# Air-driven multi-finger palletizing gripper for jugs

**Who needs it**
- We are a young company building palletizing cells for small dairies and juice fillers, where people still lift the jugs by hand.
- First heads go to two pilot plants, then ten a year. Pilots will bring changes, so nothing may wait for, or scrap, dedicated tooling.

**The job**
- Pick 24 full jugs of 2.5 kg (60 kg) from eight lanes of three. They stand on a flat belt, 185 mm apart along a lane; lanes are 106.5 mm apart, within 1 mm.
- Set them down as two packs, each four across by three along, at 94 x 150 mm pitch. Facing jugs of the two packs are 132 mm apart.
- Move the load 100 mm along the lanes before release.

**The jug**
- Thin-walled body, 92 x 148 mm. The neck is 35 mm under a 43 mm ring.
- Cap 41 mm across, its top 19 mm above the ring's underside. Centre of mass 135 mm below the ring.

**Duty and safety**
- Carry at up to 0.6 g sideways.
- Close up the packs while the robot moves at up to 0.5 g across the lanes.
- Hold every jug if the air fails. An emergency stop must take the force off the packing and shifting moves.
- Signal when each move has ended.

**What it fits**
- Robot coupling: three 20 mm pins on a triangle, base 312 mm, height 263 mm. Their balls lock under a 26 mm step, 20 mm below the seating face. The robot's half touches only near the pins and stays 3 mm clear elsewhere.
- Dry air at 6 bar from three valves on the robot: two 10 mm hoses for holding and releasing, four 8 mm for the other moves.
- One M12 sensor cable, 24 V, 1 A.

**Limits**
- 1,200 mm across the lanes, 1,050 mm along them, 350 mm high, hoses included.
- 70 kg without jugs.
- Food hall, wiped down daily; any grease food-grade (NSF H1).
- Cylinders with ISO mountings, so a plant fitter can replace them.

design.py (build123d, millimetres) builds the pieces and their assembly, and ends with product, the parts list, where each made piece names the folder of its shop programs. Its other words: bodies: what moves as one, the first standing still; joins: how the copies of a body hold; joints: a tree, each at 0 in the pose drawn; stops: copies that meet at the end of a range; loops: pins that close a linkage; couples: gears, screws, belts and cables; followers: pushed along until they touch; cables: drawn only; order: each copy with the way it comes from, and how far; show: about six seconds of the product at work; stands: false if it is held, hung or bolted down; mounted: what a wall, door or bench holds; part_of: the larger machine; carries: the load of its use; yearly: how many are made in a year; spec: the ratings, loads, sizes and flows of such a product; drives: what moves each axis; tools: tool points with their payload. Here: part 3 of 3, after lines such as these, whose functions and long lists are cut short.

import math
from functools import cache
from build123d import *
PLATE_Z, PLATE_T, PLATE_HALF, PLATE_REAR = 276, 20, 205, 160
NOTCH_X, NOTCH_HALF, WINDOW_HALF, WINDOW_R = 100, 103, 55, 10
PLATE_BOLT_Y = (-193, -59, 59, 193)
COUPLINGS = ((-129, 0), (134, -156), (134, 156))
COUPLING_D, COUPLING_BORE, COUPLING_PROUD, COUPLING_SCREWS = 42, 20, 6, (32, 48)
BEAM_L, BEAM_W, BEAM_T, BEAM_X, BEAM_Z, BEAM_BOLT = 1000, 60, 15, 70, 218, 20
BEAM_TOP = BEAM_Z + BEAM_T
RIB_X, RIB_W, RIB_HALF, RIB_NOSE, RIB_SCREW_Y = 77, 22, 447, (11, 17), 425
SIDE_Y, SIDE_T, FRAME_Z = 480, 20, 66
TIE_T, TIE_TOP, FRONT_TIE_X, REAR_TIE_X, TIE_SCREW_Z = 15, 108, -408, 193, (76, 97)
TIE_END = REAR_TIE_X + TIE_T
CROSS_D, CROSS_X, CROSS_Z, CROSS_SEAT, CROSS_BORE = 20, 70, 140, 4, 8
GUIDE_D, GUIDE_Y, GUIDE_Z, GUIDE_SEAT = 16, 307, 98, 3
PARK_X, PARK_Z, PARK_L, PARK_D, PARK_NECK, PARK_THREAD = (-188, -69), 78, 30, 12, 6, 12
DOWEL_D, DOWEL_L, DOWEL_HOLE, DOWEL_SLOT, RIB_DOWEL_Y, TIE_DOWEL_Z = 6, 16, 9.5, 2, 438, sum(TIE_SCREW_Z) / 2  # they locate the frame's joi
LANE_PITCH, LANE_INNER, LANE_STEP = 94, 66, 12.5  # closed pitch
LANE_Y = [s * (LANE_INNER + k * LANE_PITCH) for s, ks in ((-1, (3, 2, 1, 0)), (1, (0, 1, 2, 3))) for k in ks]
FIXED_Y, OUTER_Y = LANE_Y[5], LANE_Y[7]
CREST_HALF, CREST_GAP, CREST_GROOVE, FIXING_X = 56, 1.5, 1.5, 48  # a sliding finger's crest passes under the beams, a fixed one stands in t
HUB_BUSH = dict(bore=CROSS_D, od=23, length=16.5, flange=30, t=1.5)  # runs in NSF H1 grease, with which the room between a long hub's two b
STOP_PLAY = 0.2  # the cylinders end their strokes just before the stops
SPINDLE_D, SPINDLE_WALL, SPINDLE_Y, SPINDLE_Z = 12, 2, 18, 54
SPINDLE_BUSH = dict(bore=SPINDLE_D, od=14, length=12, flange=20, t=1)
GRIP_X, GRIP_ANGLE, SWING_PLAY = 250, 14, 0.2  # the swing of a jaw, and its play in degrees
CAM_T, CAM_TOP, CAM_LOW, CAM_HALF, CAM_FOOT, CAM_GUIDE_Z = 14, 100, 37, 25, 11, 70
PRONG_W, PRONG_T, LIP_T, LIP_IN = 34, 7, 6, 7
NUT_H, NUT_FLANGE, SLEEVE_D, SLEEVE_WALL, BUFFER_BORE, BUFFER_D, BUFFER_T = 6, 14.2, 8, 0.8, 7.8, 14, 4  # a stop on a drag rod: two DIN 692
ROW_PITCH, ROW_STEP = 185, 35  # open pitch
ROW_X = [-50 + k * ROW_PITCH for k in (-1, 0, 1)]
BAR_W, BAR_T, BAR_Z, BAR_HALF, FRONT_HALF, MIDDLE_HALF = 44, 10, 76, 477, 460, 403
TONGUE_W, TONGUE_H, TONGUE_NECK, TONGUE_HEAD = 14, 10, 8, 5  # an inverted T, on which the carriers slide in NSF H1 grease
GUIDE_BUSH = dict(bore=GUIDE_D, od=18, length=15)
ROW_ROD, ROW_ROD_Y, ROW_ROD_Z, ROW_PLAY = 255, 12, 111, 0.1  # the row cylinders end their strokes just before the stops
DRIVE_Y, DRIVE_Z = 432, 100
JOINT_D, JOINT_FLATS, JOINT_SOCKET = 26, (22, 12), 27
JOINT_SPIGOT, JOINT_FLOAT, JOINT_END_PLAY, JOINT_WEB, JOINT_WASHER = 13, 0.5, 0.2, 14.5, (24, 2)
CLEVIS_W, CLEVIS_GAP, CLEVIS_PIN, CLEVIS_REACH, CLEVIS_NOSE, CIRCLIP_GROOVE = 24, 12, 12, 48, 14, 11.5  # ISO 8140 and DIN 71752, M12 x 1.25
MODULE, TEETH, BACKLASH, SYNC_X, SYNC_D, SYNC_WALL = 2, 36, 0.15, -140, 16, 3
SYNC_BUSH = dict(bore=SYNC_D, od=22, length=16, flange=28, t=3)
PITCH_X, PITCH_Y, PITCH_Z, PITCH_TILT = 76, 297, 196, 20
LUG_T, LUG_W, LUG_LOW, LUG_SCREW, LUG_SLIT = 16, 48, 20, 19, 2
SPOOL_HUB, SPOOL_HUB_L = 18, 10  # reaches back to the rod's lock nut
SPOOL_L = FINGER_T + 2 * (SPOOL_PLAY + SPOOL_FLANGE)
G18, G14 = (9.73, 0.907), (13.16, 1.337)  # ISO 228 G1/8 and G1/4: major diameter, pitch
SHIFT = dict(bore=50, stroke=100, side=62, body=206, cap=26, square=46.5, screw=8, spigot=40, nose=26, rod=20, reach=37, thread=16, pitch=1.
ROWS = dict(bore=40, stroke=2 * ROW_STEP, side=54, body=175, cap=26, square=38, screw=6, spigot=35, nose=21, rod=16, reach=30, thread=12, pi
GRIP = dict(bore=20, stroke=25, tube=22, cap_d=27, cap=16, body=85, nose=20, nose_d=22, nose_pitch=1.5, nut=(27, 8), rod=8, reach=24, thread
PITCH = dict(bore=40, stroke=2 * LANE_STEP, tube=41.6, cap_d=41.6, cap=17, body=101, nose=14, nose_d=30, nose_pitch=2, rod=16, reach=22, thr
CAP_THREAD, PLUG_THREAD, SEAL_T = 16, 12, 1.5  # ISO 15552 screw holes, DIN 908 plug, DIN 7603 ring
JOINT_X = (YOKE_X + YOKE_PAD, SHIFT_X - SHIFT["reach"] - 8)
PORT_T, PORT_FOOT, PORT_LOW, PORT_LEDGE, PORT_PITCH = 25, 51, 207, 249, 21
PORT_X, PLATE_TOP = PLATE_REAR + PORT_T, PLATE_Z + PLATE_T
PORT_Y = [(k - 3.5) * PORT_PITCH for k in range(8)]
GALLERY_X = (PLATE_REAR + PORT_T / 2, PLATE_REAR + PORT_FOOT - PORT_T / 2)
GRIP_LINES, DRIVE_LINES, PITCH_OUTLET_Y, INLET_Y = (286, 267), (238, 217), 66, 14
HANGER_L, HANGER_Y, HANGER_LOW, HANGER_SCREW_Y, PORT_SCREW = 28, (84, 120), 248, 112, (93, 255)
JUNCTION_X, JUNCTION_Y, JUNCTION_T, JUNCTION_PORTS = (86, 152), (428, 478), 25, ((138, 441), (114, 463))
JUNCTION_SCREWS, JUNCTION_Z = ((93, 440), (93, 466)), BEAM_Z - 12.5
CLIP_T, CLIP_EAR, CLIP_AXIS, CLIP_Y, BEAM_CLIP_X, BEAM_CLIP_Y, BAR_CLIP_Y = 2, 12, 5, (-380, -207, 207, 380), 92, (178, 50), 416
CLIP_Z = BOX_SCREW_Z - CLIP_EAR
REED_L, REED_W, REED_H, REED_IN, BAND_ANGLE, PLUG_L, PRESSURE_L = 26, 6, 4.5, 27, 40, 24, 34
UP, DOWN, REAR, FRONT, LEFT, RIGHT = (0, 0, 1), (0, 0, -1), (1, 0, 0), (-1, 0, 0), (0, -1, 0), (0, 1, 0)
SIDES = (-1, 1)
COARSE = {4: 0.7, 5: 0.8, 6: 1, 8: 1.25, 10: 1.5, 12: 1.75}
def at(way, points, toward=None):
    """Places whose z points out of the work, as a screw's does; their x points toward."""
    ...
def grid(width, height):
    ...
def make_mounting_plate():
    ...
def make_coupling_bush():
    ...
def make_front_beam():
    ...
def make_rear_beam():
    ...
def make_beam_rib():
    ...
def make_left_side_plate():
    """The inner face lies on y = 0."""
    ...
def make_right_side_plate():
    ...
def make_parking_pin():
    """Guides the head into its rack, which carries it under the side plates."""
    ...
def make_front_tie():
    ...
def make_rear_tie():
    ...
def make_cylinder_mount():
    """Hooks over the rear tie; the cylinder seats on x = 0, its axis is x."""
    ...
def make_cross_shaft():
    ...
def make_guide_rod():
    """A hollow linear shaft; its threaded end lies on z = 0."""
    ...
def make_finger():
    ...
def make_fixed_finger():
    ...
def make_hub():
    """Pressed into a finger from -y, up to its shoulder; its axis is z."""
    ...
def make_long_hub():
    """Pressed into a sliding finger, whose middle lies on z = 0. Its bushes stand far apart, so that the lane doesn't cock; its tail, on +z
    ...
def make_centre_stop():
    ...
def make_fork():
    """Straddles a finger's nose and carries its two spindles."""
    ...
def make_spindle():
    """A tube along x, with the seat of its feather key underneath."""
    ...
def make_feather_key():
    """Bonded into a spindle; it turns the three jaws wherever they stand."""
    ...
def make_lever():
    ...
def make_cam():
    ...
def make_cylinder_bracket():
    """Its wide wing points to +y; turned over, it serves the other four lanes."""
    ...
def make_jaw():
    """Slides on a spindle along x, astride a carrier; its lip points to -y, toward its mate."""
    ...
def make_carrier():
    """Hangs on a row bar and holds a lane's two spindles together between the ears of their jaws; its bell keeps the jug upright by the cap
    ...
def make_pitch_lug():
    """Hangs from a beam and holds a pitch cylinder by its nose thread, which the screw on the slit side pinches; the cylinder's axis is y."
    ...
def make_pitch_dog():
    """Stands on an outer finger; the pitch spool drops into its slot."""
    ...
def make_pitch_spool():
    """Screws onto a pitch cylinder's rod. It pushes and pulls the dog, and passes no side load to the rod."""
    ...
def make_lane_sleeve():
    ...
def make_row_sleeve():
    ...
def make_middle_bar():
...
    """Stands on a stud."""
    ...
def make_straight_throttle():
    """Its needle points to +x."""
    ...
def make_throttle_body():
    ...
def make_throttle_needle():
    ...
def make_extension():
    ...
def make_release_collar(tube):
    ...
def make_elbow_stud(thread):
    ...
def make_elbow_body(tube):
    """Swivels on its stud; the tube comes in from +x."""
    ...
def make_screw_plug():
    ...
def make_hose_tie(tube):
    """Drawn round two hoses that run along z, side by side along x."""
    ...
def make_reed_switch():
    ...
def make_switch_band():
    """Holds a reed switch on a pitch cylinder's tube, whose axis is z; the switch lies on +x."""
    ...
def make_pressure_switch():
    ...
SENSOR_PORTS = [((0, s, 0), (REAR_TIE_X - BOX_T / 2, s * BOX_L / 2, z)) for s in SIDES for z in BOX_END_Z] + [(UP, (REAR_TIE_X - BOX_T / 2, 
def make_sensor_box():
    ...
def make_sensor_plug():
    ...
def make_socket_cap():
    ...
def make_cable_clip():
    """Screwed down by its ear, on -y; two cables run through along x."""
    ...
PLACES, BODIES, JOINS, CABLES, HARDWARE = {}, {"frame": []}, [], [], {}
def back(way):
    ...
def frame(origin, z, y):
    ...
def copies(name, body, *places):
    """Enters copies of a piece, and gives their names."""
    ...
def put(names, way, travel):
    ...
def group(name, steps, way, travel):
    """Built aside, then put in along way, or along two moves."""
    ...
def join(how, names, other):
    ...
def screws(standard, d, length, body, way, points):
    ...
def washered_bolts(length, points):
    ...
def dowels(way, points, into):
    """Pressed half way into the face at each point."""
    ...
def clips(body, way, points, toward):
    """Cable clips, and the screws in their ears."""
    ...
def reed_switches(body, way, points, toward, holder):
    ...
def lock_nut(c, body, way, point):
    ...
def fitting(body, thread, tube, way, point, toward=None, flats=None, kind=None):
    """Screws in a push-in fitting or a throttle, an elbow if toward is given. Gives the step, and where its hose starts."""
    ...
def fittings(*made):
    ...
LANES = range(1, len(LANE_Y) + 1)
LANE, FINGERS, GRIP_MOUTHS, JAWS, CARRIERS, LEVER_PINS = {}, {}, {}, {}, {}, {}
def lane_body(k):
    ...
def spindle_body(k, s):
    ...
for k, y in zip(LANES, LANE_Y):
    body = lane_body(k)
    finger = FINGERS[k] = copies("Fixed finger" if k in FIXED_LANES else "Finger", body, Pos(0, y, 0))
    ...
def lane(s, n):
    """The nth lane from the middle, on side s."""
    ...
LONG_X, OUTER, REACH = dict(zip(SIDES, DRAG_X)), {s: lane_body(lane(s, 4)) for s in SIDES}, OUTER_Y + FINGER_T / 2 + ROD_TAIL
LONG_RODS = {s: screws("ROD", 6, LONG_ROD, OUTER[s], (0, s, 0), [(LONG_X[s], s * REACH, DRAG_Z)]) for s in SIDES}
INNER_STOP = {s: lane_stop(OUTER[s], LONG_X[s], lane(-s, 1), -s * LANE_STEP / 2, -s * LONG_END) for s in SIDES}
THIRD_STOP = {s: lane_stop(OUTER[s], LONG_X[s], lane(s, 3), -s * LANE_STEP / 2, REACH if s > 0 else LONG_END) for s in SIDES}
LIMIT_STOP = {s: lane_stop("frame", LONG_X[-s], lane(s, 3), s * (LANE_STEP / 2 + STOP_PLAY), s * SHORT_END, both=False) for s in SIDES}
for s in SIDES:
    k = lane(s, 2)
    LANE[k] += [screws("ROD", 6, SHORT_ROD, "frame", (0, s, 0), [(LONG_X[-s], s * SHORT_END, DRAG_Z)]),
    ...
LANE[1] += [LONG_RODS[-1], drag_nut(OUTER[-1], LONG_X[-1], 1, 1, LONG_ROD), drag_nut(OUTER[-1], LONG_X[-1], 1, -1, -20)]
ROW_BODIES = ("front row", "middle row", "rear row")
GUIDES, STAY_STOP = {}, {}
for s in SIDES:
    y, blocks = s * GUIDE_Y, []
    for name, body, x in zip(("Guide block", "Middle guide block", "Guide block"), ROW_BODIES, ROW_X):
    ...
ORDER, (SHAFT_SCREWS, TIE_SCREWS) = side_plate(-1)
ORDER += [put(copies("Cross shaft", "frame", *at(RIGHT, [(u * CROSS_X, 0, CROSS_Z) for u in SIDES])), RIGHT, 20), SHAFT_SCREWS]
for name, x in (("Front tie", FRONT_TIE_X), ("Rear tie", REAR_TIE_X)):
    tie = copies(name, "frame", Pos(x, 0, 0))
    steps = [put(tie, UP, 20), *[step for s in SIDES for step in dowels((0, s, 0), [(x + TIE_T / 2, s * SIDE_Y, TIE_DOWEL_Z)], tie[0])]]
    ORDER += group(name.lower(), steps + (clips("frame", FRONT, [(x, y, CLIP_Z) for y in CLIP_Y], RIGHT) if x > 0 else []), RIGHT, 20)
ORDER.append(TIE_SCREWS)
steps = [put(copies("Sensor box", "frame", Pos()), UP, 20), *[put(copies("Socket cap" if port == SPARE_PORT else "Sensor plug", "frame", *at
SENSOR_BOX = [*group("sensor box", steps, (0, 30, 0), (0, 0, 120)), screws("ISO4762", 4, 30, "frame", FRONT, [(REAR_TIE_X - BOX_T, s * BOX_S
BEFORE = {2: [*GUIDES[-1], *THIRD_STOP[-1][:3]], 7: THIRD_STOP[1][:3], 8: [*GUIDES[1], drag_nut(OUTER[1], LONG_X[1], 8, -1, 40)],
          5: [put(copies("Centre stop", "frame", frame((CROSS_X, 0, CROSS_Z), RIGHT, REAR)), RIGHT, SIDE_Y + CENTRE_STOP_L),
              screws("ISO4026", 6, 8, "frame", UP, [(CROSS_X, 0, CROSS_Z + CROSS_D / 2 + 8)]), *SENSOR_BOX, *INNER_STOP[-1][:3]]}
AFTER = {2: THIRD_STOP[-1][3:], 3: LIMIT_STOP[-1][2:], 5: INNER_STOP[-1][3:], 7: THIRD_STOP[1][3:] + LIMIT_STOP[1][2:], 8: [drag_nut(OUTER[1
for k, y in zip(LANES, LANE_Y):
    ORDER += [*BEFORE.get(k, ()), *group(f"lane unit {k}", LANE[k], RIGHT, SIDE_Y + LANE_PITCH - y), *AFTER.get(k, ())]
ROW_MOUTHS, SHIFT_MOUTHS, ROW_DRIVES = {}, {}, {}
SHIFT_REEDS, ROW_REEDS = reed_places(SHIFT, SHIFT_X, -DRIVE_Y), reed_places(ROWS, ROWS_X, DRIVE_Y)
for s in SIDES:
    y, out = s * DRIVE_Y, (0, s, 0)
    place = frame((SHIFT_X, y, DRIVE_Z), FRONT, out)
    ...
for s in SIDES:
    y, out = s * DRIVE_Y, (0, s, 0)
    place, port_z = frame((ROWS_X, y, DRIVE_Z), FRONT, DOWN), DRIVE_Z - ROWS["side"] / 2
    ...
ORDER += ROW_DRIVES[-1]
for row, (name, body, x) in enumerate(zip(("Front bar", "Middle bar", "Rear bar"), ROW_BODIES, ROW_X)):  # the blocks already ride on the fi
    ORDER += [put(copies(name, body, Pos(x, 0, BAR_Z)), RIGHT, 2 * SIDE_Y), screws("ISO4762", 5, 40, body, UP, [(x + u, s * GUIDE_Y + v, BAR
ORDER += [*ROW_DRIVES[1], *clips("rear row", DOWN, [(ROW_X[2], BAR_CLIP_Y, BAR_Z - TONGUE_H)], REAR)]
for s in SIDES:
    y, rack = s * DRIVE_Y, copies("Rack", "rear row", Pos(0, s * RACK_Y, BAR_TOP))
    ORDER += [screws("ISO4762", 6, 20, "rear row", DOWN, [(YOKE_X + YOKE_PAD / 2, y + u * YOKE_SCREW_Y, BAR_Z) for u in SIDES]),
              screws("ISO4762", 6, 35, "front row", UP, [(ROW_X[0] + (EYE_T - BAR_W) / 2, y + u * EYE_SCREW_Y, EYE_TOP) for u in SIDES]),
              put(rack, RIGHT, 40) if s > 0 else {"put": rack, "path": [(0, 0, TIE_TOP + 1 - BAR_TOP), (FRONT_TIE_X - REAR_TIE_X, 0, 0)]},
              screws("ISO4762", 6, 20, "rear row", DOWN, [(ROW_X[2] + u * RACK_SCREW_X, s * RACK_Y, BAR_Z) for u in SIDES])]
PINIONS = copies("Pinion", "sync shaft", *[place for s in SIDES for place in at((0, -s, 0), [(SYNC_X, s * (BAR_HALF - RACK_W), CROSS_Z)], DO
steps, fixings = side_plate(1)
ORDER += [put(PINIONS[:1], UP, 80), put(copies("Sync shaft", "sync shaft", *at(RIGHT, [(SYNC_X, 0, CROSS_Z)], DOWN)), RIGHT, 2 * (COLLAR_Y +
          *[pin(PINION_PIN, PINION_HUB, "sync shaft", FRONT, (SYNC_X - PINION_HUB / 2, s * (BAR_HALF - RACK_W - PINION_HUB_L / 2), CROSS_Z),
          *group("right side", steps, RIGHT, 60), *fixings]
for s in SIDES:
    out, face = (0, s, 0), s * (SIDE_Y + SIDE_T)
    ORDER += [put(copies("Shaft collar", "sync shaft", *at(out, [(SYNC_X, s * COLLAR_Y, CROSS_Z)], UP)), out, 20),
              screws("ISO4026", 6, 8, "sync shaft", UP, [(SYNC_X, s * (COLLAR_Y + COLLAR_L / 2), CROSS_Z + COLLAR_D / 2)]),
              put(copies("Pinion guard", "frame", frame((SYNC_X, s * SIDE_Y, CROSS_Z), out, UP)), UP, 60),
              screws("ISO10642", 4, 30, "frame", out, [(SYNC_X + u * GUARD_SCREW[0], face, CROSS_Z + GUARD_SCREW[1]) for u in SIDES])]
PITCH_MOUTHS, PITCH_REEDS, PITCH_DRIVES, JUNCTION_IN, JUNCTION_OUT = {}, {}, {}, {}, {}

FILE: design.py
for s in SIDES:
    x, y, out = -s * PITCH_X, s * PITCH_Y, (0, s, 0)
    way = Vector(1, 0, 0).rotate(Axis.Y, -PITCH_TILT * (s > 0))
    place = frame((x, y, PITCH_Z), out, way)
    cylinder = copies("Pitch cylinder", "frame", place) + copies("Pitch piston rod", OUTER[s], place)
    steps, PITCH_MOUTHS[s] = fittings(*[fitting("frame", G18, 8, tuple(way), Vector(x, y + s * z, PITCH_Z) + way * PITCH["cap_d"] / 2, flats=way.cross(Vector(RIGHT)), kind="Straight throttle") for z in round_ports(PITCH)])
    PITCH_REEDS[s] = [(Vector(x, y + s * (u * PITCH["stroke"] - PITCH["body"]) / 2, PITCH_Z), Vector(-s, 0, 0).rotate(Axis.Y, s * u * BAND_ANGLE)) for u in SIDES]
    for centre, radial in PITCH_REEDS[s]:
        band = join("clamp", copies("Switch band", "frame", *at(RIGHT, [centre], radial)), cylinder[0])
        steps += [reed_switches("frame", tuple(radial), [centre + radial * PITCH["tube"] / 2], RIGHT, band[0]), {"put": band, "in_place": "tied"}]
    steps += [put(copies("Pitch lug", "frame", Pos(x, y, PITCH_Z) * Rot(0, 0, 90 + 90 * s)), out, 60),
              lock_nut(PITCH, OUTER[s], out, (x, s * (OUTER_Y - SPOOL_HUB_L - (SPOOL_L + PITCH["thread"]) / 2), PITCH_Z)), put(copies("Pitch spool", OUTER[s], *at(out, [(x, s * OUTER_Y, PITCH_Z)], REAR)), out, 20)]
    PITCH_DRIVES[s] = [*group(f"pitch drive {s}", [put(cylinder, UP, 20), *steps], DOWN, 20),
                       screws("ISO4762", 5, 50, "frame", DOWN, [(x + u * LUG_SCREW, y + s * LUG_T / 2, PITCH_Z - LUG_LOW) for u in SIDES]),
                       *clips("frame", DOWN, [(-s * BEAM_CLIP_X, s * y, BEAM_Z) for y in BEAM_CLIP_Y], back(out))]
for u, name in zip(SIDES, ("Front beam", "Rear beam")):
    steps = [put(copies(name, "frame", Pos(u * BEAM_X, 0, BEAM_Z) * Rot(0, 0, 90 - 90 * u)), UP, 20), *PITCH_DRIVES[-u]]
    for s in SIDES if u > 0 else ():
        inlets, JUNCTION_IN[s] = fittings(*[fitting("frame", G18, 8, (0, -s, 0), (x, s * JUNCTION_Y[0], JUNCTION_Z), flats=REAR, kind="Plastic fitting") for x, _ in JUNCTION_PORTS])
        outlets, JUNCTION_OUT[s] = fittings(*[fitting("frame", G18, 8, REAR, (JUNCTION_X[1], s * y, JUNCTION_Z), flats=UP, kind="Plastic fitting") for _, y in JUNCTION_PORTS])
        steps += [*group(f"junction {s}", [put(copies("Junction block", "frame", Pos(0, 0, JUNCTION_Z) * Rot(90 - 90 * s, 0, 0)), UP, 20), *inlets, *outlets], DOWN, 20),
                  screws("ISO4762", 5, 35, "frame", DOWN, [(x, s * y, BEAM_Z - JUNCTION_T) for x, y in JUNCTION_SCREWS])]
    ORDER += group(name.lower(), steps, UP, 80)
ORDER += washered_bolts(30, [(u * BEAM_X + a, b, BEAM_TOP) for u in SIDES for a, b in grid(2 * BEAM_BOLT, BEAM_L - SIDE_T)] + [(x, y, BEAM_TOP) for x, y in grid(2 * FIXING_X, 2 * FIXED_Y)])

# ---- ribs, mounting plate and air distribution
for u in SIDES:
    rib = copies("Beam rib", "frame", Pos(u * RIB_X, 0, BEAM_TOP))
    ORDER += group(f"rib {u}", [put(rib, UP, 20), *dowels(DOWN, [(u * RIB_X, s * RIB_DOWEL_Y, BEAM_TOP) for s in SIDES], rib[0]), *dowels(UP, [(u * RIB_X, 0, PLATE_Z)], rib[0])], UP, 20)
ORDER.append(screws("ISO4017", 6, 30, "frame", DOWN, [(u * RIB_X, s * RIB_SCREW_Y, BEAM_Z) for u in SIDES for s in SIDES]))

steps, OUTLETS = [put(copies("Port block", "frame", Pos()), UP, 20)], {}
for k, y in zip(LANES, PORT_Y):
    ports, OUTLETS[k] = fittings(*[fitting("frame", G18, 8, REAR, (PORT_X, y, z), flats=RIGHT, kind="Brass fitting") for z in GRIP_LINES])
    steps += ports
for s, grip_z, plug_z, drive_z in zip(SIDES, GRIP_LINES[::-1], GRIP_LINES, DRIVE_LINES):
    out, end = (0, s, 0), s * NOTCH_HALF
    steps.append(put(copies("Extension", "frame", *at(out, [(GALLERY_X[0], end, grip_z)], REAR)), out, 10))
    for name, made in (("end", [fitting("frame", G14, 8, out, (GALLERY_X[0], end, z), flats=REAR) for z in DRIVE_LINES]),
                       ("shift", [fitting("frame", G14, 10, out, (GALLERY_X[1], end, z), flats=REAR) for z in DRIVE_LINES]),
                       ("front", [fitting("frame", G18, 8, FRONT, (PLATE_REAR, s * PITCH_OUTLET_Y, z), out) for z in DRIVE_LINES]),
                       ("inlets", [fitting("frame", G14, 10, out, (GALLERY_X[0], end + s * EXTENSION_L, grip_z), REAR, kind="Metal elbow"),
                                   fitting("frame", G18, 8, REAR, (PLATE_REAR + PORT_FOOT, s * INLET_Y, drive_z), flats=RIGHT),
                                   fitting("frame", G18, 8, FRONT, (PLATE_REAR, s * INLET_Y, drive_z), flats=RIGHT)])):
        ports, OUTLETS[name, s] = fittings(*made)
        steps += ports
    steps += [put(copies("Sealing ring", "frame", *at(out, [(GALLERY_X[0], end, plug_z)])), out, 12), put(copies("Screw plug", "frame", *at(out, [(GALLERY_X[0], end + s * SEAL_T, plug_z)])), out, 14)]
PRESSURE_AT = (PLATE_REAR, 2 * PORT_PITCH, GRIP_LINES[1])
steps.append(put(copies("Pressure switch", "frame", *at(FRONT, [PRESSURE_AT], RIGHT)), FRONT, 10))
ORDER += group("mounting plate", [put(copies("Mounting plate", "frame", Pos(0, 0, PLATE_Z)), UP, 20), put(copies("Coupling bush", "frame", *[Pos(x, y, PLATE_Z) for x, y in COUPLINGS]), DOWN, 30),
                                  screws("ISO4762", 6, 20, "frame", UP, [(x + u, y + v, PLATE_TOP - 6) for x, y in COUPLINGS for u, v in grid(*COUPLING_SCREWS)]),
                                  put(copies("Port hanger", "frame", *[Pos(0, 0, (PLATE_Z + HANGER_LOW) / 2) * Rot(90 - 90 * s, 0, 0) for s in SIDES]), DOWN, 20),
                                  screws("ISO4762", 5, 40, "frame", DOWN, [(x, s * HANGER_SCREW_Y, HANGER_LOW) for x in hanger_screw_x() for s in SIDES]),
                                  *group("port block", steps, REAR, 50), screws("ISO4762", 6, 40, "frame", REAR, [(PORT_X, s * PORT_SCREW[0], PORT_SCREW[1]) for s in SIDES])], UP, 100)
ORDER += washered_bolts(80, [(u * RIB_X, y, PLATE_TOP) for u in SIDES for y in PLATE_BOLT_Y])


# ---------------------------------------------------------------- hoses and cables
def headings(points):
    """At each inner point, the tangent of the circle through it and its neighbours."""
    legs = [b - a for a, b in zip(points, points[1:])]
    return [(a / a.dot(a) + b / b.dot(b)).normalized() for a, b in zip(legs, legs[1:])]


def route(d, finish, start, middle, end):
    """middle: (body, point) or (body, point, direction)."""
    ways = headings([start[1], *[m[1] for m in middle], end[1]])
    stations = [start, *[(*m, way)[:3] for m, way in zip(middle, ways)], (end[0], end[1], -end[2])]
    CABLES.append({"d": d, "finish": finish, "through": [[body, [round(v, 2) for v in point], [round(v, 3) for v in way]] for body, point, way in stations]})


def hose_pair(d, starts, middle, ends, tied=(), tails=((), ())):
    """Two hoses side by side through the middle points (x, y, z, and how they lie if that changes), tied at some; then each goes on through its tail to its fitting."""
    centres = [(starts[0][1] + starts[1][1]) / 2, *[Vector(m[:3]) for m in middle], sum((Vector(t[0][:3]) if t else e[1] for t, e in zip(tails, ends)), Vector()) / 2]
    spread, before, runs = starts[0][1] - starts[1][1], starts[0][2], ([], [])
    for n, (point, centre, way) in enumerate(zip(middle, centres[1:], headings(centres))):
        spread = Vector(point[3]) if len(point) > 3 else spread - (before + way) * spread.dot(way) / (1 + before.dot(way))
        spread, before = (spread - way * spread.dot(way)).normalized(), way
        for run, s in zip(runs, (1, -1)):
            run += [("frame", centre + spread * s * (d + HOSE_GAP) / 2 + way * u * TIE_W / 2, way) for u in SIDES] if n in tied else [("frame", centre + spread * s * (d / 2 + 1), way)]
        if n in tied:
            ORDER.append({"put": copies(f"Hose tie {d}", "frame", Plane(origin=centre, x_dir=spread, z_dir=way).location), "in_place": "tied"})
    for start, run, tail, end in zip(starts, runs, tails, ends):
        route(d, "white plastic", start, run + on_frame(*tail), end)


def on_frame(*points):
    """Each point is (x, y, z), or (x, y, z, direction)."""
    return [("frame", Vector(p[:3]), *map(Vector, p[3:])) for p in points]


GRIP_LOOPS = (((310, -70, 266), (428, -98, 182), (451, -192, 102), (365, -318, 126)), ((320, -46, 272), (430, -62, 193), (422, -146, 128), (375, -226, 142)),
              ((316, -22, 278), (450, -26, 203), (425, -84, 108), (360, -138, 128)), ((320, -2, 283), (468, 6, 218), (444, -20, 116), (366, -56, 130)),
              ((322, 16, 283), (474, 32, 225), (452, 56, 123), (366, 66, 136)), ((320, 35, 283), (460, 60, 218), (422, 130, 130), (360, 156, 144)),
              ((320, 57, 290), (465, 98, 213), (418, 196, 134), (362, 249, 134)), ((320, 78, 294), (468, 130, 212), (438, 264, 116), (366, 332, 134)))
for k, y, loop in zip(LANES, LANE_Y, GRIP_LOOPS):
    low, high = Vector(loop[3]) + Vector(11, 0, -9), Vector(loop[3]) + Vector(-11, 0, 20)
    hose_pair(8, OUTLETS[k], loop[:3], GRIP_MOUTHS[k], (0, 1, 2), ((tuple(low),), (tuple(high), (295, y, 176))))
hose_pair(10, OUTLETS["shift", -1], ((256, -208, 216), (371, -332, 197)), SHIFT_MOUTHS[-1][::-1], (0, 1), (((432, -402, 190), (452, -460, 154)), ((385, -412, 164), (335, -473, 128))))
hose_pair(10, OUTLETS["shift", 1], ((180, 271, 260), (205, 395, 260), (272, 446, 216, (2, -1, 2))), SHIFT_MOUTHS[1][::-1], (0, 2), (((326, 462, 152),), ((301, 475, 170), (300, 484, 126))))
hose_pair(8, OUTLETS["end", -1], ((168, -190, 218), (146, -300, 210, (-1, 0, 1))), JUNCTION_IN[-1][::-1], (0, 1))
hose_pair(8, OUTLETS["front", 1], ((142, 190, 224), (132, 300, 208, (-1, 0, 1))), JUNCTION_IN[1][::-1], (1,))
hose_pair(8, OUTLETS["end", 1], ((176, 200, 222), (156, 303, 234, (1, 0, 1)), (RIB_X, 380, 239, RIGHT), (33, 386, 238), (10, 368, 235)), PITCH_MOUTHS[1], (1, 4), (((2, 317, 224, LEFT),), ((9, 312, 233), (4, 235, 226, LEFT))))
hose_pair(8, OUTLETS["front", -1], ((147, -136, 220),), PITCH_MOUTHS[-1], (), (((148, -185, 215), (159, -260, 196, LEFT)), ((159, -176, 198, LEFT),)))
for s in SIDES:  # these loops give the rear row its stroke
    for start, end, far, y in zip(JUNCTION_OUT[s], ROW_MOUTHS[s][::-1], (350, 336), (452, 466)):
        loop = on_frame((265, s * (y + 26 * (s > 0)), 206 - 14 * (s > 0)), (far, s * (y + 42), 134), (285, s * (y + 26), 54))
        route(8, "white plastic", start, [*loop, ("frame", Vector(200, s * y, 56), Vector(FRONT))], end)

# Air: 0.6 MPa from three valves on the robot to the six open fittings of the port block.
# - Grip: a 5/2 valve with two coils, fed ahead of the dump valve, so that a stop leaves the jaws as they are. Its galleries feed the eight grip cylinders.
#   If the air fails or a hose comes off, the lever pins stand in the cams' dwells, where no load on the jaws can drive the cams back.
# - Shift, and gather and spread: two spring-centred 5/3 valves, both ports vented in the middle, behind a monitored dump and soft-start valve. The stop button
#   cuts their coils and the dump valve's: these level axes then lose all force. The shift valve has exhaust throttles.
# - The gather gallery draws row and pitch cylinders in together, the spread gallery drives both out. Each of their eight ports has its own exhaust throttle, so
#   rows (both sides alike) and pitch are set apart, and no cylinder takes another's flow. The lanes gather against up to 0.5 g across the head.
# Electrics: 24 V PELV, 1 A from a fused output of the robot's controller, to the M12 plug of the sensor box. Each switch takes 100 mA at most, by a 3 mm cable.
# Inputs 1 and 2: both ends of the shift, on the left cylinder. 3 and 4: rows spread and gathered, on the right cylinder. 5 to 8: both ends of each pitch cylinder.
# Input 9: the pressure switch on the grip gallery. The tenth socket is spare. There is no motor, brake or board.
PLUG_TAILS = [("frame", Vector(point) + Vector(way) * PLUG_L, Vector(way)) for way, point in SENSOR_PORTS]


def along(body, way, *points):
    return [(body, Vector(point), Vector(way)) for point in points]


def tie_run(s, u):
    """From under a shift cylinder, along the rear tie."""
    return [*along("frame", FRONT, (TIE_END, s * (DRIVE_Y + 2 * u), FRAME_Z - 2.5)), *on_frame((179 - 2 * u, s * (DRIVE_Y - 26), 68 + u)),
            *along("frame", (0, -s, 0), *[(REAR_TIE_X - CLIP_AXIS, s * y, CLIP_Z + 2 * u) for y in CLIP_Y[:1:-1]])]


for u, (x, y, z), plug in zip(SIDES, SHIFT_REEDS, PLUG_TAILS[:2]):
    route(3, "black rubber", ("frame", Vector(x - REED_L / 2, y, z - 2.5), Vector(-4, 0, -1).normalized()), along("frame", FRONT, (x - 32, y - 2 * u, FRAME_Z - 2.5)) + tie_run(-1, u), plug)
for u, (x, y, z), plug in zip(SIDES, ROW_REEDS, PLUG_TAILS[2:4]):  # a loop under the shift cylinder gives the rear row its stroke
    side, level = BAR_CLIP_Y + 2 * u, BAR_Z - TONGUE_H - CLIP_AXIS
    loop = [*along("rear row", REAR, (x + 42, side, level + 2), (ROW_X[2], side, level)), *along("frame", REAR, (200, side + 2, 42), (290, side + 6, 38)),
            *along("frame", UP, (303, side + 11, 51)), *along("frame", FRONT, (290, y + 2 * u, FRAME_Z - 2.5))]
    route(3, "black rubber", ("rear row", Vector(x + REED_L / 2, y, z - 2.5), Vector(3, 0, -1).normalized()), loop + tie_run(1, u), plug)
for s, plugs in zip(SIDES, (PLUG_TAILS[4:6], PLUG_TAILS[7:9])):  # under the beam to the middle of the head, and back between the inner lanes
    for u, (centre, radial), plug in zip(SIDES, PITCH_REEDS[s], plugs):
        inward, x, level, y = Vector(0, -s, 0), -s * (BEAM_CLIP_X - 2 * u), BEAM_Z - CLIP_AXIS, plug[1].Y
        past_cap = (-s * (PITCH_X + PITCH["cap_d"] / 2 + 4), s * (PITCH_Y - PITCH["body"] + PITCH["cap"] / 2), PITCH_Z + 13 * u)
        run = along("frame", inward, past_cap, *[(x, s * clip, level) for clip in BEAM_CLIP_Y])
        if u < 0:  # the lower switch's cable climbs to the beam behind the cylinder
            run[1:1] = along("frame", UP, (run[0][1] + run[1][1]) / 2)
        run += along("frame", REAR, *([(x + 28, y, level - 2), (BEAM_X, y, level - 2)] if s > 0 else [(x + 24, y, level - 10)]))
        route(3, "black rubber", ("frame", centre + inward * REED_L / 2 + radial * (PITCH["tube"] / 2 + 3), (inward * 2 + radial).normalized()), run + on_frame((160, y, 184)), plug)
route(3, "black rubber", ("frame", Vector(PRESSURE_AT) - Vector(PRESSURE_L, 0, 0), Vector(FRONT)), on_frame((108, 40, 252), (128, 34, 204), (168, 31, 178)), PLUG_TAILS[9])

if __name__ == "__main__":
    def laid(name, piece):
        return [place * piece for place in PLACES[name]]

    def stock(name):
        standard, _, d, length = HARDWARE[name]
        return laid(name, make_fastener(standard, d, length))

    assembly = Compound(children=[
        *laid("Finger", make_finger()),  # Finger
        *laid("Fixed finger", make_fixed_finger()),  # Fixed finger
        *laid("Hub", make_hub()),  # Hub
        *laid("Long hub", make_long_hub()),  # Long hub
        *laid("Fork", make_fork()),  # Fork
        *laid("Spindle", make_spindle()),  # Spindle
        *laid("Lever", make_lever()),  # Lever
        *laid("Feather key", make_feather_key()),  # Feather key
        *laid("Jaw", make_jaw()),  # Jaw
        *laid("Carrier", make_carrier()),  # Carrier
        *laid("Cylinder bracket", make_cylinder_bracket()),  # Cylinder bracket
        *laid("Cam", make_cam()),  # Cam
        *laid("Pitch dog", make_pitch_dog()),  # Pitch dog
        *laid("Lane sleeve", make_lane_sleeve()),  # Lane sleeve
        *laid("Row sleeve", make_row_sleeve()),  # Row sleeve
        *laid("Cross shaft", make_cross_shaft()),  # Cross shaft
        *laid("Centre stop", make_centre_stop()),  # Centre stop
        *laid("Front bar", make_front_bar()),  # Front bar
        *laid("Middle bar", make_middle_bar()),  # Middle bar
        *laid("Rear bar", make_rear_bar()),  # Rear bar
        *laid("Guide block", make_guide_block()),  # Guide block
        *laid("Middle guide block", make_middle_guide_block()),  # Middle guide block

        *laid("Rear tie", make_rear_tie()),  # Rear tie
        *laid("Cylinder mount", make_cylinder_mount()),  # Cylinder mount
        *laid("Yoke", make_yoke()),  # Yoke
        *laid("Floating joint", make_floating_joint()),  # Floating joint
        *laid("Eye block", make_eye_block()),  # Eye block
        *laid("Rack pad", make_rack_pad()),  # Rack pad
        *laid("Rack", make_rack()),  # Rack
        *laid("Front tie", make_front_tie()),  # Front tie
        *laid("Guide rod", make_guide_rod()),  # Guide rod
        *laid("Sync shaft", make_sync_shaft()),  # Sync shaft
        *laid("Pinion", make_pinion()),  # Pinion
        *laid("Left side plate", make_left_side_plate()),  # Left side plate
        *laid("Parking pin", make_parking_pin()),  # Parking pin
        *laid("Shaft collar", make_shaft_collar()),  # Shaft collar
        *laid("Pinion guard", make_pinion_guard()),  # Pinion guard
        *laid("Pitch lug", make_pitch_lug()),  # Pitch lug
        *laid("Pitch spool", make_pitch_spool()),  # Pitch spool
        *laid("Right side plate", make_right_side_plate()),  # Right side plate
        *laid("Front beam", make_front_beam()),  # Front beam
        *laid("Rear beam", make_rear_beam()),  # Rear beam
        *laid("Junction block", make_junction_block()),  # Junction block
        *laid("Beam rib", make_beam_rib()),  # Beam rib
        *laid("Port block", make_port_block()),  # Port block
        *laid("Mounting plate", make_mounting_plate()),  # Mounting plate
        *laid("Coupling bush", make_coupling_bush()),  # Coupling bush
        *laid("Port hanger", make_port_hanger()),  # Port hanger
        *laid("Brass fitting G1-8 8", make_brass_fitting()),  # Brass fitting G1-8 8
        *laid("Brass fitting collar G1-8 8", make_release_collar(8)),  # Brass fitting collar G1-8 8
        *laid("Cable clip", make_cable_clip()),  # Cable clip
        *laid("Circlip", make_circlip()),  # Circlip
        *laid("Clevis", make_clevis()),  # Clevis
        *laid("Clevis pin", make_clevis_pin()),  # Clevis pin
        *laid("Elbow body G1-4 10", make_elbow_body(10)),  # Elbow body G1-4 10
        *laid("Elbow body G1-8 8", make_elbow_body(8)),  # Elbow body G1-8 8
        *laid("Elbow collar G1-4 10", make_release_collar(10)),  # Elbow collar G1-4 10
        *laid("Elbow collar G1-8 8", make_release_collar(8)),  # Elbow collar G1-8 8
        *laid("Elbow stud G1-4 10", make_elbow_stud(G14)),  # Elbow stud G1-4 10
        *laid("Elbow stud G1-8 8", make_elbow_stud(G18)),  # Elbow stud G1-8 8
        *laid("Elbow throttle body G1-4 8", make_throttle_body()),  # Elbow throttle body G1-4 8
        *laid("Elbow throttle collar G1-4 8", make_release_collar(8)),  # Elbow throttle collar G1-4 8
        *laid("Elbow throttle needle G1-4 8", make_throttle_needle()),  # Elbow throttle needle G1-4 8
        *laid("Elbow throttle stud G1-4 8", make_elbow_stud(G14)),  # Elbow throttle stud G1-4 8
        *laid("Extension", make_extension()),  # Extension
        *laid("Fitting G1-4 10", make_straight_fitting(G14, 10)),  # Fitting G1-4 10
        *laid("Fitting G1-4 8", make_straight_fitting(G14, 8)),  # Fitting G1-4 8
        *laid("Fitting G1-8 8", make_straight_fitting(G18, 8)),  # Fitting G1-8 8
        *laid("Fitting collar G1-4 10", make_release_collar(10)),  # Fitting collar G1-4 10
        *laid("Fitting collar G1-4 8", make_release_collar(8)),  # Fitting collar G1-4 8
        *laid("Fitting collar G1-8 8", make_release_collar(8)),  # Fitting collar G1-8 8
        *laid("Grip cylinder", make_round_body(GRIP)),  # Grip cylinder
        *laid("Grip piston rod", make_piston_rod(GRIP)),  # Grip piston rod
        *laid("Guide bush", make_plain_bush(**GUIDE_BUSH)),  # Guide bush
        *laid("Hose tie 10", make_hose_tie(10)),  # Hose tie 10
        *laid("Hose tie 8", make_hose_tie(8)),  # Hose tie 8
        *laid("Hub bush", make_plain_bush(**HUB_BUSH)),  # Hub bush
        *laid("Large washer", make_washer(8.4, *JOINT_WASHER)),  # Large washer
        *laid("Metal elbow body G1-4 10", make_elbow_body(10)),  # Metal elbow body G1-4 10
        *laid("Metal elbow collar G1-4 10", make_release_collar(10)),  # Metal elbow collar G1-4 10
        *laid("Metal elbow stud G1-4 10", make_elbow_stud(G14)),  # Metal elbow stud G1-4 10
        *laid("Nose nut", make_nose_nut(GRIP)),  # Nose nut
        *laid("Pitch cylinder", make_round_body(PITCH)),  # Pitch cylinder
        *laid("Pitch piston rod", make_piston_rod(PITCH)),  # Pitch piston rod
        *laid("Plastic fitting body G1-8 8", make_plastic_body()),  # Plastic fitting body G1-8 8
        *laid("Plastic fitting collar G1-8 8", make_release_collar(8)),  # Plastic fitting collar G1-8 8
        *laid("Plastic fitting stud G1-8 8", make_elbow_stud(G18)),  # Plastic fitting stud G1-8 8
        *laid("Pressure switch", make_pressure_switch()),  # Pressure switch
        *laid("Reed switch", make_reed_switch()),  # Reed switch
        *laid("Row cylinder barrel", make_profile_barrel(ROWS)),  # Row cylinder barrel
        *laid("Row cylinder front cap", make_profile_cap(ROWS, True)),  # Row cylinder front cap
        *laid("Row cylinder rear cap", make_profile_cap(ROWS, False)),  # Row cylinder rear cap
        *laid("Row piston rod", make_piston_rod(ROWS)),  # Row piston rod
        *laid("Screw plug", make_screw_plug()),  # Screw plug
        *laid("Sealing ring", make_washer(13.3, 18, SEAL_T)),  # Sealing ring
        *laid("Sensor box", make_sensor_box()),  # Sensor box
        *laid("Sensor plug", make_sensor_plug()),  # Sensor plug
        *laid("Shift cylinder barrel", make_profile_barrel(SHIFT)),  # Shift cylinder barrel
        *laid("Shift cylinder front cap", make_profile_cap(SHIFT, True)),  # Shift cylinder front cap
        *laid("Shift cylinder rear cap", make_profile_cap(SHIFT, False)),  # Shift cylinder rear cap
        *laid("Shift piston rod", make_piston_rod(SHIFT)),  # Shift piston rod
        *laid("Socket cap", make_socket_cap()),  # Socket cap
        *laid("Spindle bush", make_plain_bush(**SPINDLE_BUSH)),  # Spindle bush
        *laid("Stop buffer", make_washer(BUFFER_BORE, BUFFER_D, BUFFER_T)),  # Stop buffer
        *laid("Stop nut M6", make_stop_nut()),  # Stop nut M6
        *laid("Straight throttle G1-8 8", make_straight_throttle()),  # Straight throttle G1-8 8
        *laid("Straight throttle collar G1-8 8", make_release_collar(8)),  # Straight throttle collar G1-8 8
        *laid("Switch band", make_switch_band()),  # Switch band
        *laid("Sync bush", make_plain_bush(**SYNC_BUSH)),  # Sync bush
        *stock("Countersunk screw M4x30"),  # Countersunk screw M4x30
        *stock("Countersunk screw M5x30"),  # Countersunk screw M5x30
        *stock("Countersunk screw M8x25"),  # Countersunk screw M8x25
        *stock("Countersunk screw M10x35"),  # Countersunk screw M10x35
        *stock("Bolt M6x20"),  # Bolt M6x20
        *stock("Bolt M6x30"),  # Bolt M6x30
        *stock("Bolt M6x35"),  # Bolt M6x35
        *stock("Bolt M8x16"),  # Bolt M8x16
        *stock("Bolt M8x30"),  # Bolt M8x30
        *stock("Bolt M8x80"),  # Bolt M8x80
        *stock("Set screw M6x8"),  # Set screw M6x8
        *stock("Lock nut M8"),  # Lock nut M8
        *stock("Lock nut M12x1.25"),  # Lock nut M12x1.25
        *stock("Lock nut M16x1.5"),  # Lock nut M16x1.5
        *stock("Cap screw M4x10"),  # Cap screw M4x10
        *stock("Cap screw M4x30"),  # Cap screw M4x30
        *stock("Cap screw M5x16"),  # Cap screw M5x16
        *stock("Cap screw M5x20"),  # Cap screw M5x20
        *stock("Cap screw M5x35"),  # Cap screw M5x35
        *stock("Cap screw M5x40"),  # Cap screw M5x40
        *stock("Cap screw M5x50"),  # Cap screw M5x50
        *stock("Cap screw M6x20"),  # Cap screw M6x20
        *stock("Cap screw M6x35"),  # Cap screw M6x35
        *stock("Cap screw M6x40"),  # Cap screw M6x40
        *stock("Cap screw M8x40"),  # Cap screw M8x40
        *stock("Washer M8"),  # Washer M8
        *stock("Dowel pin 6x16"),  # Dowel pin 6x16
        *stock("Dowel pin 6x24"),  # Dowel pin 6x24
        *stock("Dowel pin 6x40"),  # Dowel pin 6x40
        *stock("Spring pin 3x16"),  # Spring pin 3x16
        *stock("Spring pin 4x20"),  # Spring pin 4x20
        *stock("Spring pin 5x24"),  # Spring pin 5x24
        *stock("Drag rod M6x145"),  # Drag rod M6x145
        *stock("Drag rod M6x255"),  # Drag rod M6x255
        *stock("Drag rod M6x465"),  # Drag rod M6x465
    ])

ALUMINIUM, ACETAL, STAINLESS = ("aluminium 6061-T6", "aluminium"), ("acetal (POM)", "black plastic"), ("stainless steel 304", "stainless steel")
MADE = {**dict.fromkeys(("Mounting plate", "Front beam", "Rear beam", "Beam rib", "Left side plate", "Right side plate", "Front tie", "Rear tie", "Cylinder mount", "Finger", "Fixed finger", "Hub", "Long hub", "Centre stop", "Fork", "Lever",
                         "Cylinder bracket", "Pitch lug", "Pitch dog", "Front bar", "Middle bar", "Rear bar", "Yoke", "Eye block", "Port block", "Port hanger", "Junction block"), ALUMINIUM),
        **dict.fromkeys(("Jaw", "Carrier", "Cam", "Rack pad", "Pinion guard"), ACETAL),
        **dict.fromkeys(("Spindle", "Feather key", "Lane sleeve", "Row sleeve"), STAINLESS),
        "Sync shaft": ("alloy steel 42CrMo4", "nickel"), "Parking pin": ("alloy steel 42CrMo4", "zinc steel"), **dict.fromkeys(("Floating joint", "Pitch spool"), ("steel C45", "zinc steel")),
        **dict.fromkeys(("Rack", "Pinion", "Shaft collar"), ("steel C45", "blackened steel")),
        "Cross shaft": ("aluminium 7075-T6", "grey anodised aluminium"), "Guide rod": ("hardened shaft steel", "steel"), "Coupling bush": ("alloy steel 42CrMo4", "blackened steel"),
        **dict.fromkeys(("Guide block", "Middle guide block"), ("aluminium 6061-T6", "dark grey anodised aluminium"))}


def thread(male, size, start, end):
    return {"male": male, "d": size[0], "pitch": size[1], "from": list(start), "to": list(end)}


def bought(name, material, finish, grams, *threads, **more):
    return {"bought": name, "material": material, "finish": finish, "grams": grams, **({"threads": list(threads)} if threads else {}), **more}


def rod_entry(name, c, grams):
    return bought(name, "stainless steel", "chrome", grams, thread(True, (c["thread"], c["pitch"]), (0, 0, c["reach"]), (0, 0, c["reach"] + c["end"])))


def push(c):
    """Newtons at 6 bar, out and in."""
    return [round(0.6 * math.pi / 4 * (c["bore"] ** 2 - rod ** 2)) for rod in (0, c["rod"])]


PIECES = {name: {"folder": name.lower().replace(" ", "_"), "material": material, "finish": finish} for name, (material, finish) in MADE.items()}
PIECES["Parking pin"]["threads"] = [thread(True, (8, COARSE[8]), (0, 0, -2.5), (0, 0, -PARK_THREAD))]
PIECES["Floating joint"]["threads"] = [thread(False, (SHIFT["thread"], SHIFT["pitch"]), (0, 0, JOINT_X[1] - JOINT_X[0]), (0, 0, JOINT_X[1] - JOINT_X[0] - JOINT_SOCKET))]
PIECES["Pitch spool"]["threads"] = [thread(False, (PITCH["thread"], PITCH["pitch"]), (0, 0, -SPOOL_L / 2 - SPOOL_HUB_L), (0, 0, SPOOL_L / 2))]
PIECES["Pitch lug"]["threads"] = [thread(False, (PITCH["nose_d"], PITCH["nose_pitch"]), (0, 0, 0), (0, -LUG_T, 0))]
for s, side in zip(SIDES, ("Left", "Right")):
    PIECES[f"{side} side plate"]["threads"] = [thread(False, (8, COARSE[8]), (x, s * SIDE_T, PARK_Z), (x, 0, PARK_Z)) for x in PARK_X]
for name, (standard, size, d, length) in HARDWARE.items():
    PIECES[name] = {"ISO8734": {"bought": f"hardened dowel pin {d} m6 x {length}, steel, ISO 8734", "material": "bearing steel 100Cr6", "finish": "steel"},
                    "ISO8752": {"bought": f"slotted spring pin ISO 8752 {d} x {length}, heavy duty", "material": "spring steel", "finish": "oiled spring steel"}}.get(standard, {"bought": f"{standard} {size}"})
# The row cylinders' stroke is cut to order.
for kind, c, grams in (("Shift", SHIFT, (520, 300, 280, 630)), ("Row", ROWS, (310, 190, 180, 370))):
    name = f"air cylinder {c['bore']} x {c['stroke']}, ISO 15552, cushioned, magnetic piston, {push(c)[0]} N at 0.6 MPa"
    PIECES[f"{kind} cylinder barrel"], PIECES[f"{kind} piston rod"] = bought(name, "aluminium", "aluminium", grams[0]), rod_entry(name, c, grams[3])
    for cap, face, way, port, mass in zip(("front", "rear"), (0, -c["body"]), (-1, 1), profile_ports(c), grams[1:]):
        PIECES[f"{kind} cylinder {cap} cap"] = bought(name, "aluminium", "grey paint", mass, thread(False, G14, (0, c["side"] / 2, port), (0, c["side"] / 2 - 10, port)),
                                                      *[thread(False, (c["screw"], COARSE[c["screw"]]), (u, v, face), (u, v, face + CAP_THREAD * way)) for u, v in grid(c["square"], c["square"])])
for kind, c, make, grams in (("Grip", GRIP, "ISO 6432", (148, 55)), ("Pitch", PITCH, "cushioned, magnetic piston", (250, 220))):
    name = f"round air cylinder {c['bore']} x {c['stroke']:g}, {make}, {push(c)[0]} N at 0.6 MPa"
    PIECES[f"{kind} piston rod"] = rod_entry(name, c, grams[1])
    PIECES[f"{kind} cylinder"] = bought(name, "stainless steel 304 and aluminium", "aluminium", grams[0], thread(True, (c["nose_d"], c["nose_pitch"]), (0, 0, 0), (0, 0, c["nose"])),
                                        *[thread(False, G18, (0, c["cap_d"] / 2, z), (0, c["cap_d"] / 2 - 6.5, z)) for z in round_ports(c)])
PIECES["Nose nut"] = bought(f"cylinder mounting nut M{GRIP['nose_d']} x {GRIP['nose_pitch']}", "steel", "zinc steel", 15, thread(False, (GRIP["nose_d"], GRIP["nose_pitch"]), (0, 0, 0), (0, 0, GRIP["nut"][1])))
NICKEL, BRASS, BLACK, BLUE = ("brass", "nickel"), ("brass", "brass"), ("pbt", "black plastic"), ("pom", "blue plastic")
SOLD_AS = {  # each kind's name, and of each part its material and finish, and its grams for each mm of hose
    "Fitting": ("push-in fitting {}, with O-ring and inner hexagon", (NICKEL, 2), (BLUE, 0.05)),
    "Brass fitting": ("round push-in fitting {}, with O-ring and inner hexagon", (BRASS, 1.2), (BLUE, 0.05)),
    "Plastic fitting": ("plastic push-in fitting {}, with O-ring and inner hexagon", (NICKEL, 1), (BLACK, 0.45), (BLACK, 0.05)),
    "Elbow": ("push-in elbow {}, swivelling, with O-ring", (NICKEL, 1), (BLACK, 0.7), (BLUE, 0.05)),
    "Metal elbow": ("metal push-in elbow {}, swivelling, with O-ring", (NICKEL, 1), (NICKEL, 3), (BLUE, 0.05)),
    "Straight throttle": ("one-way exhaust flow control {}, straight, with O-ring", (NICKEL, 3.5), (BLUE, 0.05)),
    "Elbow throttle": ("one-way exhaust flow control {}, swivelling, with O-ring", (NICKEL, 2.5), (BLACK, 1), (NICKEL, 0.25), (BLUE, 0.05))}
for kind, (name, *parts) in SOLD_AS.items():
    for port, size, tube in (("1/8", G18, 8), ("1/4", G14, 8), ("1/4", G14, 10)):
        male = thread(True, size, (0, 0, 0), (0, 0, -STUD_L[size]))
        for n, (part, (looks, grams)) in enumerate(zip((*FITTINGS[kind], " collar"), parts)):
            if (piece := f"{kind}{part} G{port.replace('/', '-')} {tube}") in PLACES:
                PIECES[piece] = bought(name.format(f"G{port} for {tube} mm hose") + ", 1 MPa", *looks, round(grams * tube, 1), *[male] * (n == 0))
PIECES.update({
    "Spindle bush": bought("flanged composite bush 12 x 14 x 12, flange 20", "steel", "steel", 5),
    "Hub bush": bought("flanged composite bush 20 x 23 x 16.5, flange 30", "steel", "steel", 16),
    "Guide bush": bought("PTFE-lined plain bush 16 x 18 x 15, ISO 3547", "steel", "steel", 6),
    "Sync bush": bought("flanged sintered bush 16 x 22 x 16, flange 28", "sintered bronze", "bronze", 24),
    "Stop nut M6": bought("flange nut M6, smooth, class 8, zinc plated, DIN 6923", "steel, class 8", "zinc steel", 3.8, thread(False, (6, COARSE[6]), (0, 0, 0), (0, 0, NUT_H))),
    "Stop buffer": bought("polyurethane buffer washer 7.8 x 14 x 4, tight on 8 mm, 95 Shore A", "TPU", "black plastic", 0.5),
    "Extension": bought("extension G1/4, male and female, with O-ring, 1 MPa", *NICKEL, 28, thread(True, G14, (0, 0, 0), (0, 0, -STUD_L[G14])), thread(False, G14, (0, 0, EXTENSION_L), (0, 0, EXTENSION_L - 11))),
    "Large washer": bought("large washer ISO 7093 M8, 24 x 2", "steel", "zinc steel", 6),
    "Sealing ring": bought("flat sealing ring DIN 7603 for G1/4, 18 x 1.5", "copper", "copper", 1.5),
    "Clevis": bought("rod clevis ISO 8140 M12 x 1.25", "steel", "zinc steel", 125, thread(False, (ROWS["thread"], ROWS["pitch"]), (0, 0, 0), (0, 0, CLEVIS_REACH / 2))),
    "Clevis pin": bought("clevis pin 12 x 28, grooved", "steel", "zinc steel", 29),
    "Circlip": bought("shaft circlip DIN 471 12 x 1, groove 11.5 x 1.1", "spring steel", "blackened spring steel", 0.5, flexible=True),
    "Screw plug": bought("screw plug DIN 908 G1/4", "steel", "zinc steel", 16, thread(True, G14, (0, 0, -2), (0, 0, -PLUG_THREAD))),
    "Reed switch": bought("reed switch 24 V 100 mA for a 6 mm slot, with clamp screw", "pa66", "black plastic", 5),
    "Switch band": bought("sensor band clip for a 40 mm round cylinder, with clamp screw", "stainless steel", "stainless steel", 3, flexible=True),
    "Pressure switch": bought("pressure switch G1/8 with O-ring, 1 to 10 bar, 24 V 100 mA", "brass", "nickel", 45, thread(True, G18, (0, 0, 0), (0, 0, -STUD_L[G18]))),
    "Sensor box": bought("sensor junction box, 10 x M8, M12 plug of 12 pins, 24 V 2 A, IP67", "pbt", "black plastic", 110, *[thread(False, (8, 1), point, Vector(point) - Vector(way) * 6) for way, point in SENSOR_PORTS]),
    "Sensor plug": bought("M8 sensor plug, 3 pins, keyed", "pa66", "black plastic", 5, thread(True, (8, 1), (0, 0, 0), (0, 0, -5))),
    "Socket cap": bought("M8 blanking cap for a sensor socket", "pa66", "black plastic", 0.5, thread(True, (8, 1), (0, 0, 0), (0, 0, -5))),
    "Cable clip": bought("nylon cable clip for an M4 screw", "pa66", "black plastic", 1),
    **{f"Hose tie {tube}": bought("cable tie 4.8 x 200, nylon, 220 N", "pa66", "#1c3fa8 plastic", 0.5, flexible=True) for tube in STRAIGHT}})


def slide(name, on, moves, point, axis, stroke):
    return {"name": name, "type": "slide", "on": on, "moves": moves, "at": list(point), "axis": list(axis), "range": stroke if isinstance(stroke, list) else [0, stroke]}


def first(step):
    return step["put"][0]


def drive(joint, by, newtons, speed):
    """One cylinder: rated is its pull, peak its push, both without friction."""
    return {"joint": joint, "by": by, "rated": newtons[1], "peak": newtons[0], "speed": speed}


JOINTS = [{**slide("shift", "frame", "rear row", (ROW_X[2], 0, GUIDE_Z), FRONT, SHIFT["stroke"]), "after": {"rows": 0, "middle": 0}},
          slide("rows", "rear row", "front row", (ROW_X[0], 0, GUIDE_Z), REAR, ROWS["stroke"]),
          {**slide("middle", "rear row", "middle row", (ROW_X[1], 0, GUIDE_Z), REAR, [-ROW_PLAY, ROW_STEP + ROW_PLAY]), "after": {"rows": ROW_STEP}},
          {"name": "sync", "type": "hinge", "on": "frame", "moves": "sync shaft", "at": [SYNC_X, 0, CROSS_Z], "axis": list(RIGHT)}]
DRIVES = [drive(joint, [f"{kind} cylinder barrel-{n}", f"{kind} piston rod-{n}"], push(c), speed) for joint, kind, c, speed in (("shift", "Shift", SHIFT, 250), ("rows", "Row", ROWS, 200)) for n in (1, 2)]
FOLLOWERS = []
STOPS = [{"joint": "middle", "at": end, "between": [f"Middle guide block-{n}", first(step)]} for n, s in enumerate(SIDES, 1) for end, step in zip((ROW_STEP + ROW_PLAY, -ROW_PLAY), STAY_STOP[s][2:4])]
LOOPS = []
for n, (s, side) in enumerate(zip(SIDES, ("left", "right")), 1):
    JOINTS.append(slide(f"pitch {side}", "frame", OUTER[s], (0, s * OUTER_Y, CROSS_Z), (0, s, 0), PITCH["stroke"]))
    DRIVES.append(drive(f"pitch {side}", [f"Pitch cylinder-{n}", f"Pitch piston rod-{n}"], push(PITCH), 100))
    for k, stop in ((lane(s, 3), THIRD_STOP[s]), (lane(-s, 1), INNER_STOP[s])):
        JOINTS.append(slide(f"lane {k}", "frame", f"lane {k}", (0, LANE_Y[k - 1], CROSS_Z), (0, s, 0), [-STOP_PLAY / 2, LANE_STEP + STOP_PLAY]))
        FOLLOWERS.append({"joint": f"lane {k}", "between": [*FINGERS[k], *map(first, stop[2:4])], "pushed": True})
for k, y in zip(LANES, LANE_Y):
    JOINTS.append(slide(f"grip {k}", lane_body(k), f"cam {k}", (GRIP_X, y, CAM_TOP), UP, GRIP["stroke"]))
    DRIVES.append(drive(f"grip {k}", [f"Grip cylinder-{k}", f"Grip piston rod-{k}"], push(GRIP), 150))
    for s in SIDES:
        spindle = spindle_body(k, s)
        JOINTS.append({"name": spindle, "type": "hinge", "on": lane_body(k), "moves": spindle, "at": [0, y + s * SPINDLE_Y, SPINDLE_Z], "axis": [s, 0, 0], "range": [-SWING_PLAY, GRIP_ANGLE + SWING_PLAY]})
        FOLLOWERS.append({"joint": spindle, "between": [first(LEVER_PINS[k, s]), f"Cam-{k}"], "pushed": True})
    for row, x in enumerate(ROW_X):
        carrier, travel = CARRIERS[k, row][0], [-SHIFT["stroke"] - ROW_PLAY, (2 - row) * ROW_STEP + ROW_PLAY]
        JOINTS.append(slide(carrier, lane_body(k), carrier, (x, y, SPINDLE_Z), REAR, travel))
        LOOPS.append({"between": [ROW_BODIES[row], carrier], "type": "slot", "at": [x, y, BAR_Z - TONGUE_H], "axis": list(UP), "along": list(RIGHT)})
        for s in SIDES:
            jaw, point = JAWS[k, s, row], (x, y + s * SPINDLE_Y, SPINDLE_Z)
            JOINTS.append(slide(jaw, spindle_body(k, s), jaw, point, REAR, travel))
            LOOPS.append({"between": [carrier, jaw], "type": "slot", "at": list(point), "axis": list(UP), "along": list(RIGHT)})

JUG_KG, SWAY_NEWTONS, AIR_BAR = 2.5, 15, 6  # a full jug, and its side force at 0.6 g; the jaws close under its ring, and the bell over its cap takes the tipping


def stage(seconds, grip, pitch, rows, middle, shift):
    """Each axis as a share of its stroke."""
    return {"seconds": seconds, "move": {**{f"grip {k}": grip * GRIP["stroke"] for k in LANES}, "pitch left": pitch * PITCH["stroke"], "pitch right": pitch * PITCH["stroke"],
                                         "rows": rows * ROWS["stroke"], "middle": middle * ROW_STEP, "shift": shift * SHIFT["stroke"]}}


product = {
    "name": "Pneumatic multi-finger palletizing gripper",
    "yearly": 10,
    "part_of": "palletizing robot",
    "stands": False,
    "mounted": [f"Coupling bush-{n + 1}" for n in range(len(COUPLINGS))],
    "pieces": PIECES,
    "bodies": BODIES,
    "joins": JOINS,
    "joints": JOINTS,
    "stops": STOPS,
    "loops": LOOPS,
    "followers": FOLLOWERS,
    "couples": [{"follows": "sync", "drive": "shift", "ratio": math.degrees(2 / (MODULE * TEETH)), "between": ["Pinion-1", "Rack-1"]}],  # Pinion-2 runs in Rack-2 alike
    "drives": DRIVES,
    "tools": [{"on": first(step), "at": [ROW_X[row], LANE_Y[k - 1], LIP_T], "payload_kg": JUG_KG} for (k, row), (_, step) in CARRIERS.items()],
    "cables": CABLES,
    "order": ORDER,
    "carries": [{"on": [f"Jaw-{n + 1}" for n in range(len(JAWS))], "newtons": round(9.81 * JUG_KG * len(JAWS) / 2)}],
    "show": [stage(0.4, 0, 0.5, 0, 0, 0), stage(0.8, 1, 1, 0, 0, 0), stage(0.7, 0, 1, 0, 0, 0), stage(0.7, 0, 0.5, 0.5, 0, 0), stage(1.3, 0, 0, 1, 1, 1),
             stage(0.7, 1, 0, 1, 1, 1), stage(0.7, 1, 0.5, 0.5, 1, 0.5), stage(0.8, 1, 1, 0, 0, 0)],
    "spec": {"grams": 55000,
             "volts": 24,
             "work": [{"drive": "grip 1", "by": "fluid", "out": spindle_body(1, -1), "travel": GRIP_ANGLE, "newtons": len(ROW_X) * SWAY_NEWTONS * SPINDLE_Z, "rated": push(GRIP)[1]}],
             "loads": [{"in": name, "bar": AIR_BAR} for name in ("Port block-1", "Junction block-1", "Junction block-2")],
             "flows": [{"of": "air", "bar": AIR_BAR, "in": [GALLERY_X[0], s * (NOTCH_HALF - 8), z], "out": [PORT_X - 8, -s * PORT_Y[-1], z], "bore": 5} for s, z in zip(SIDES, GRIP_LINES[::-1])]},
}
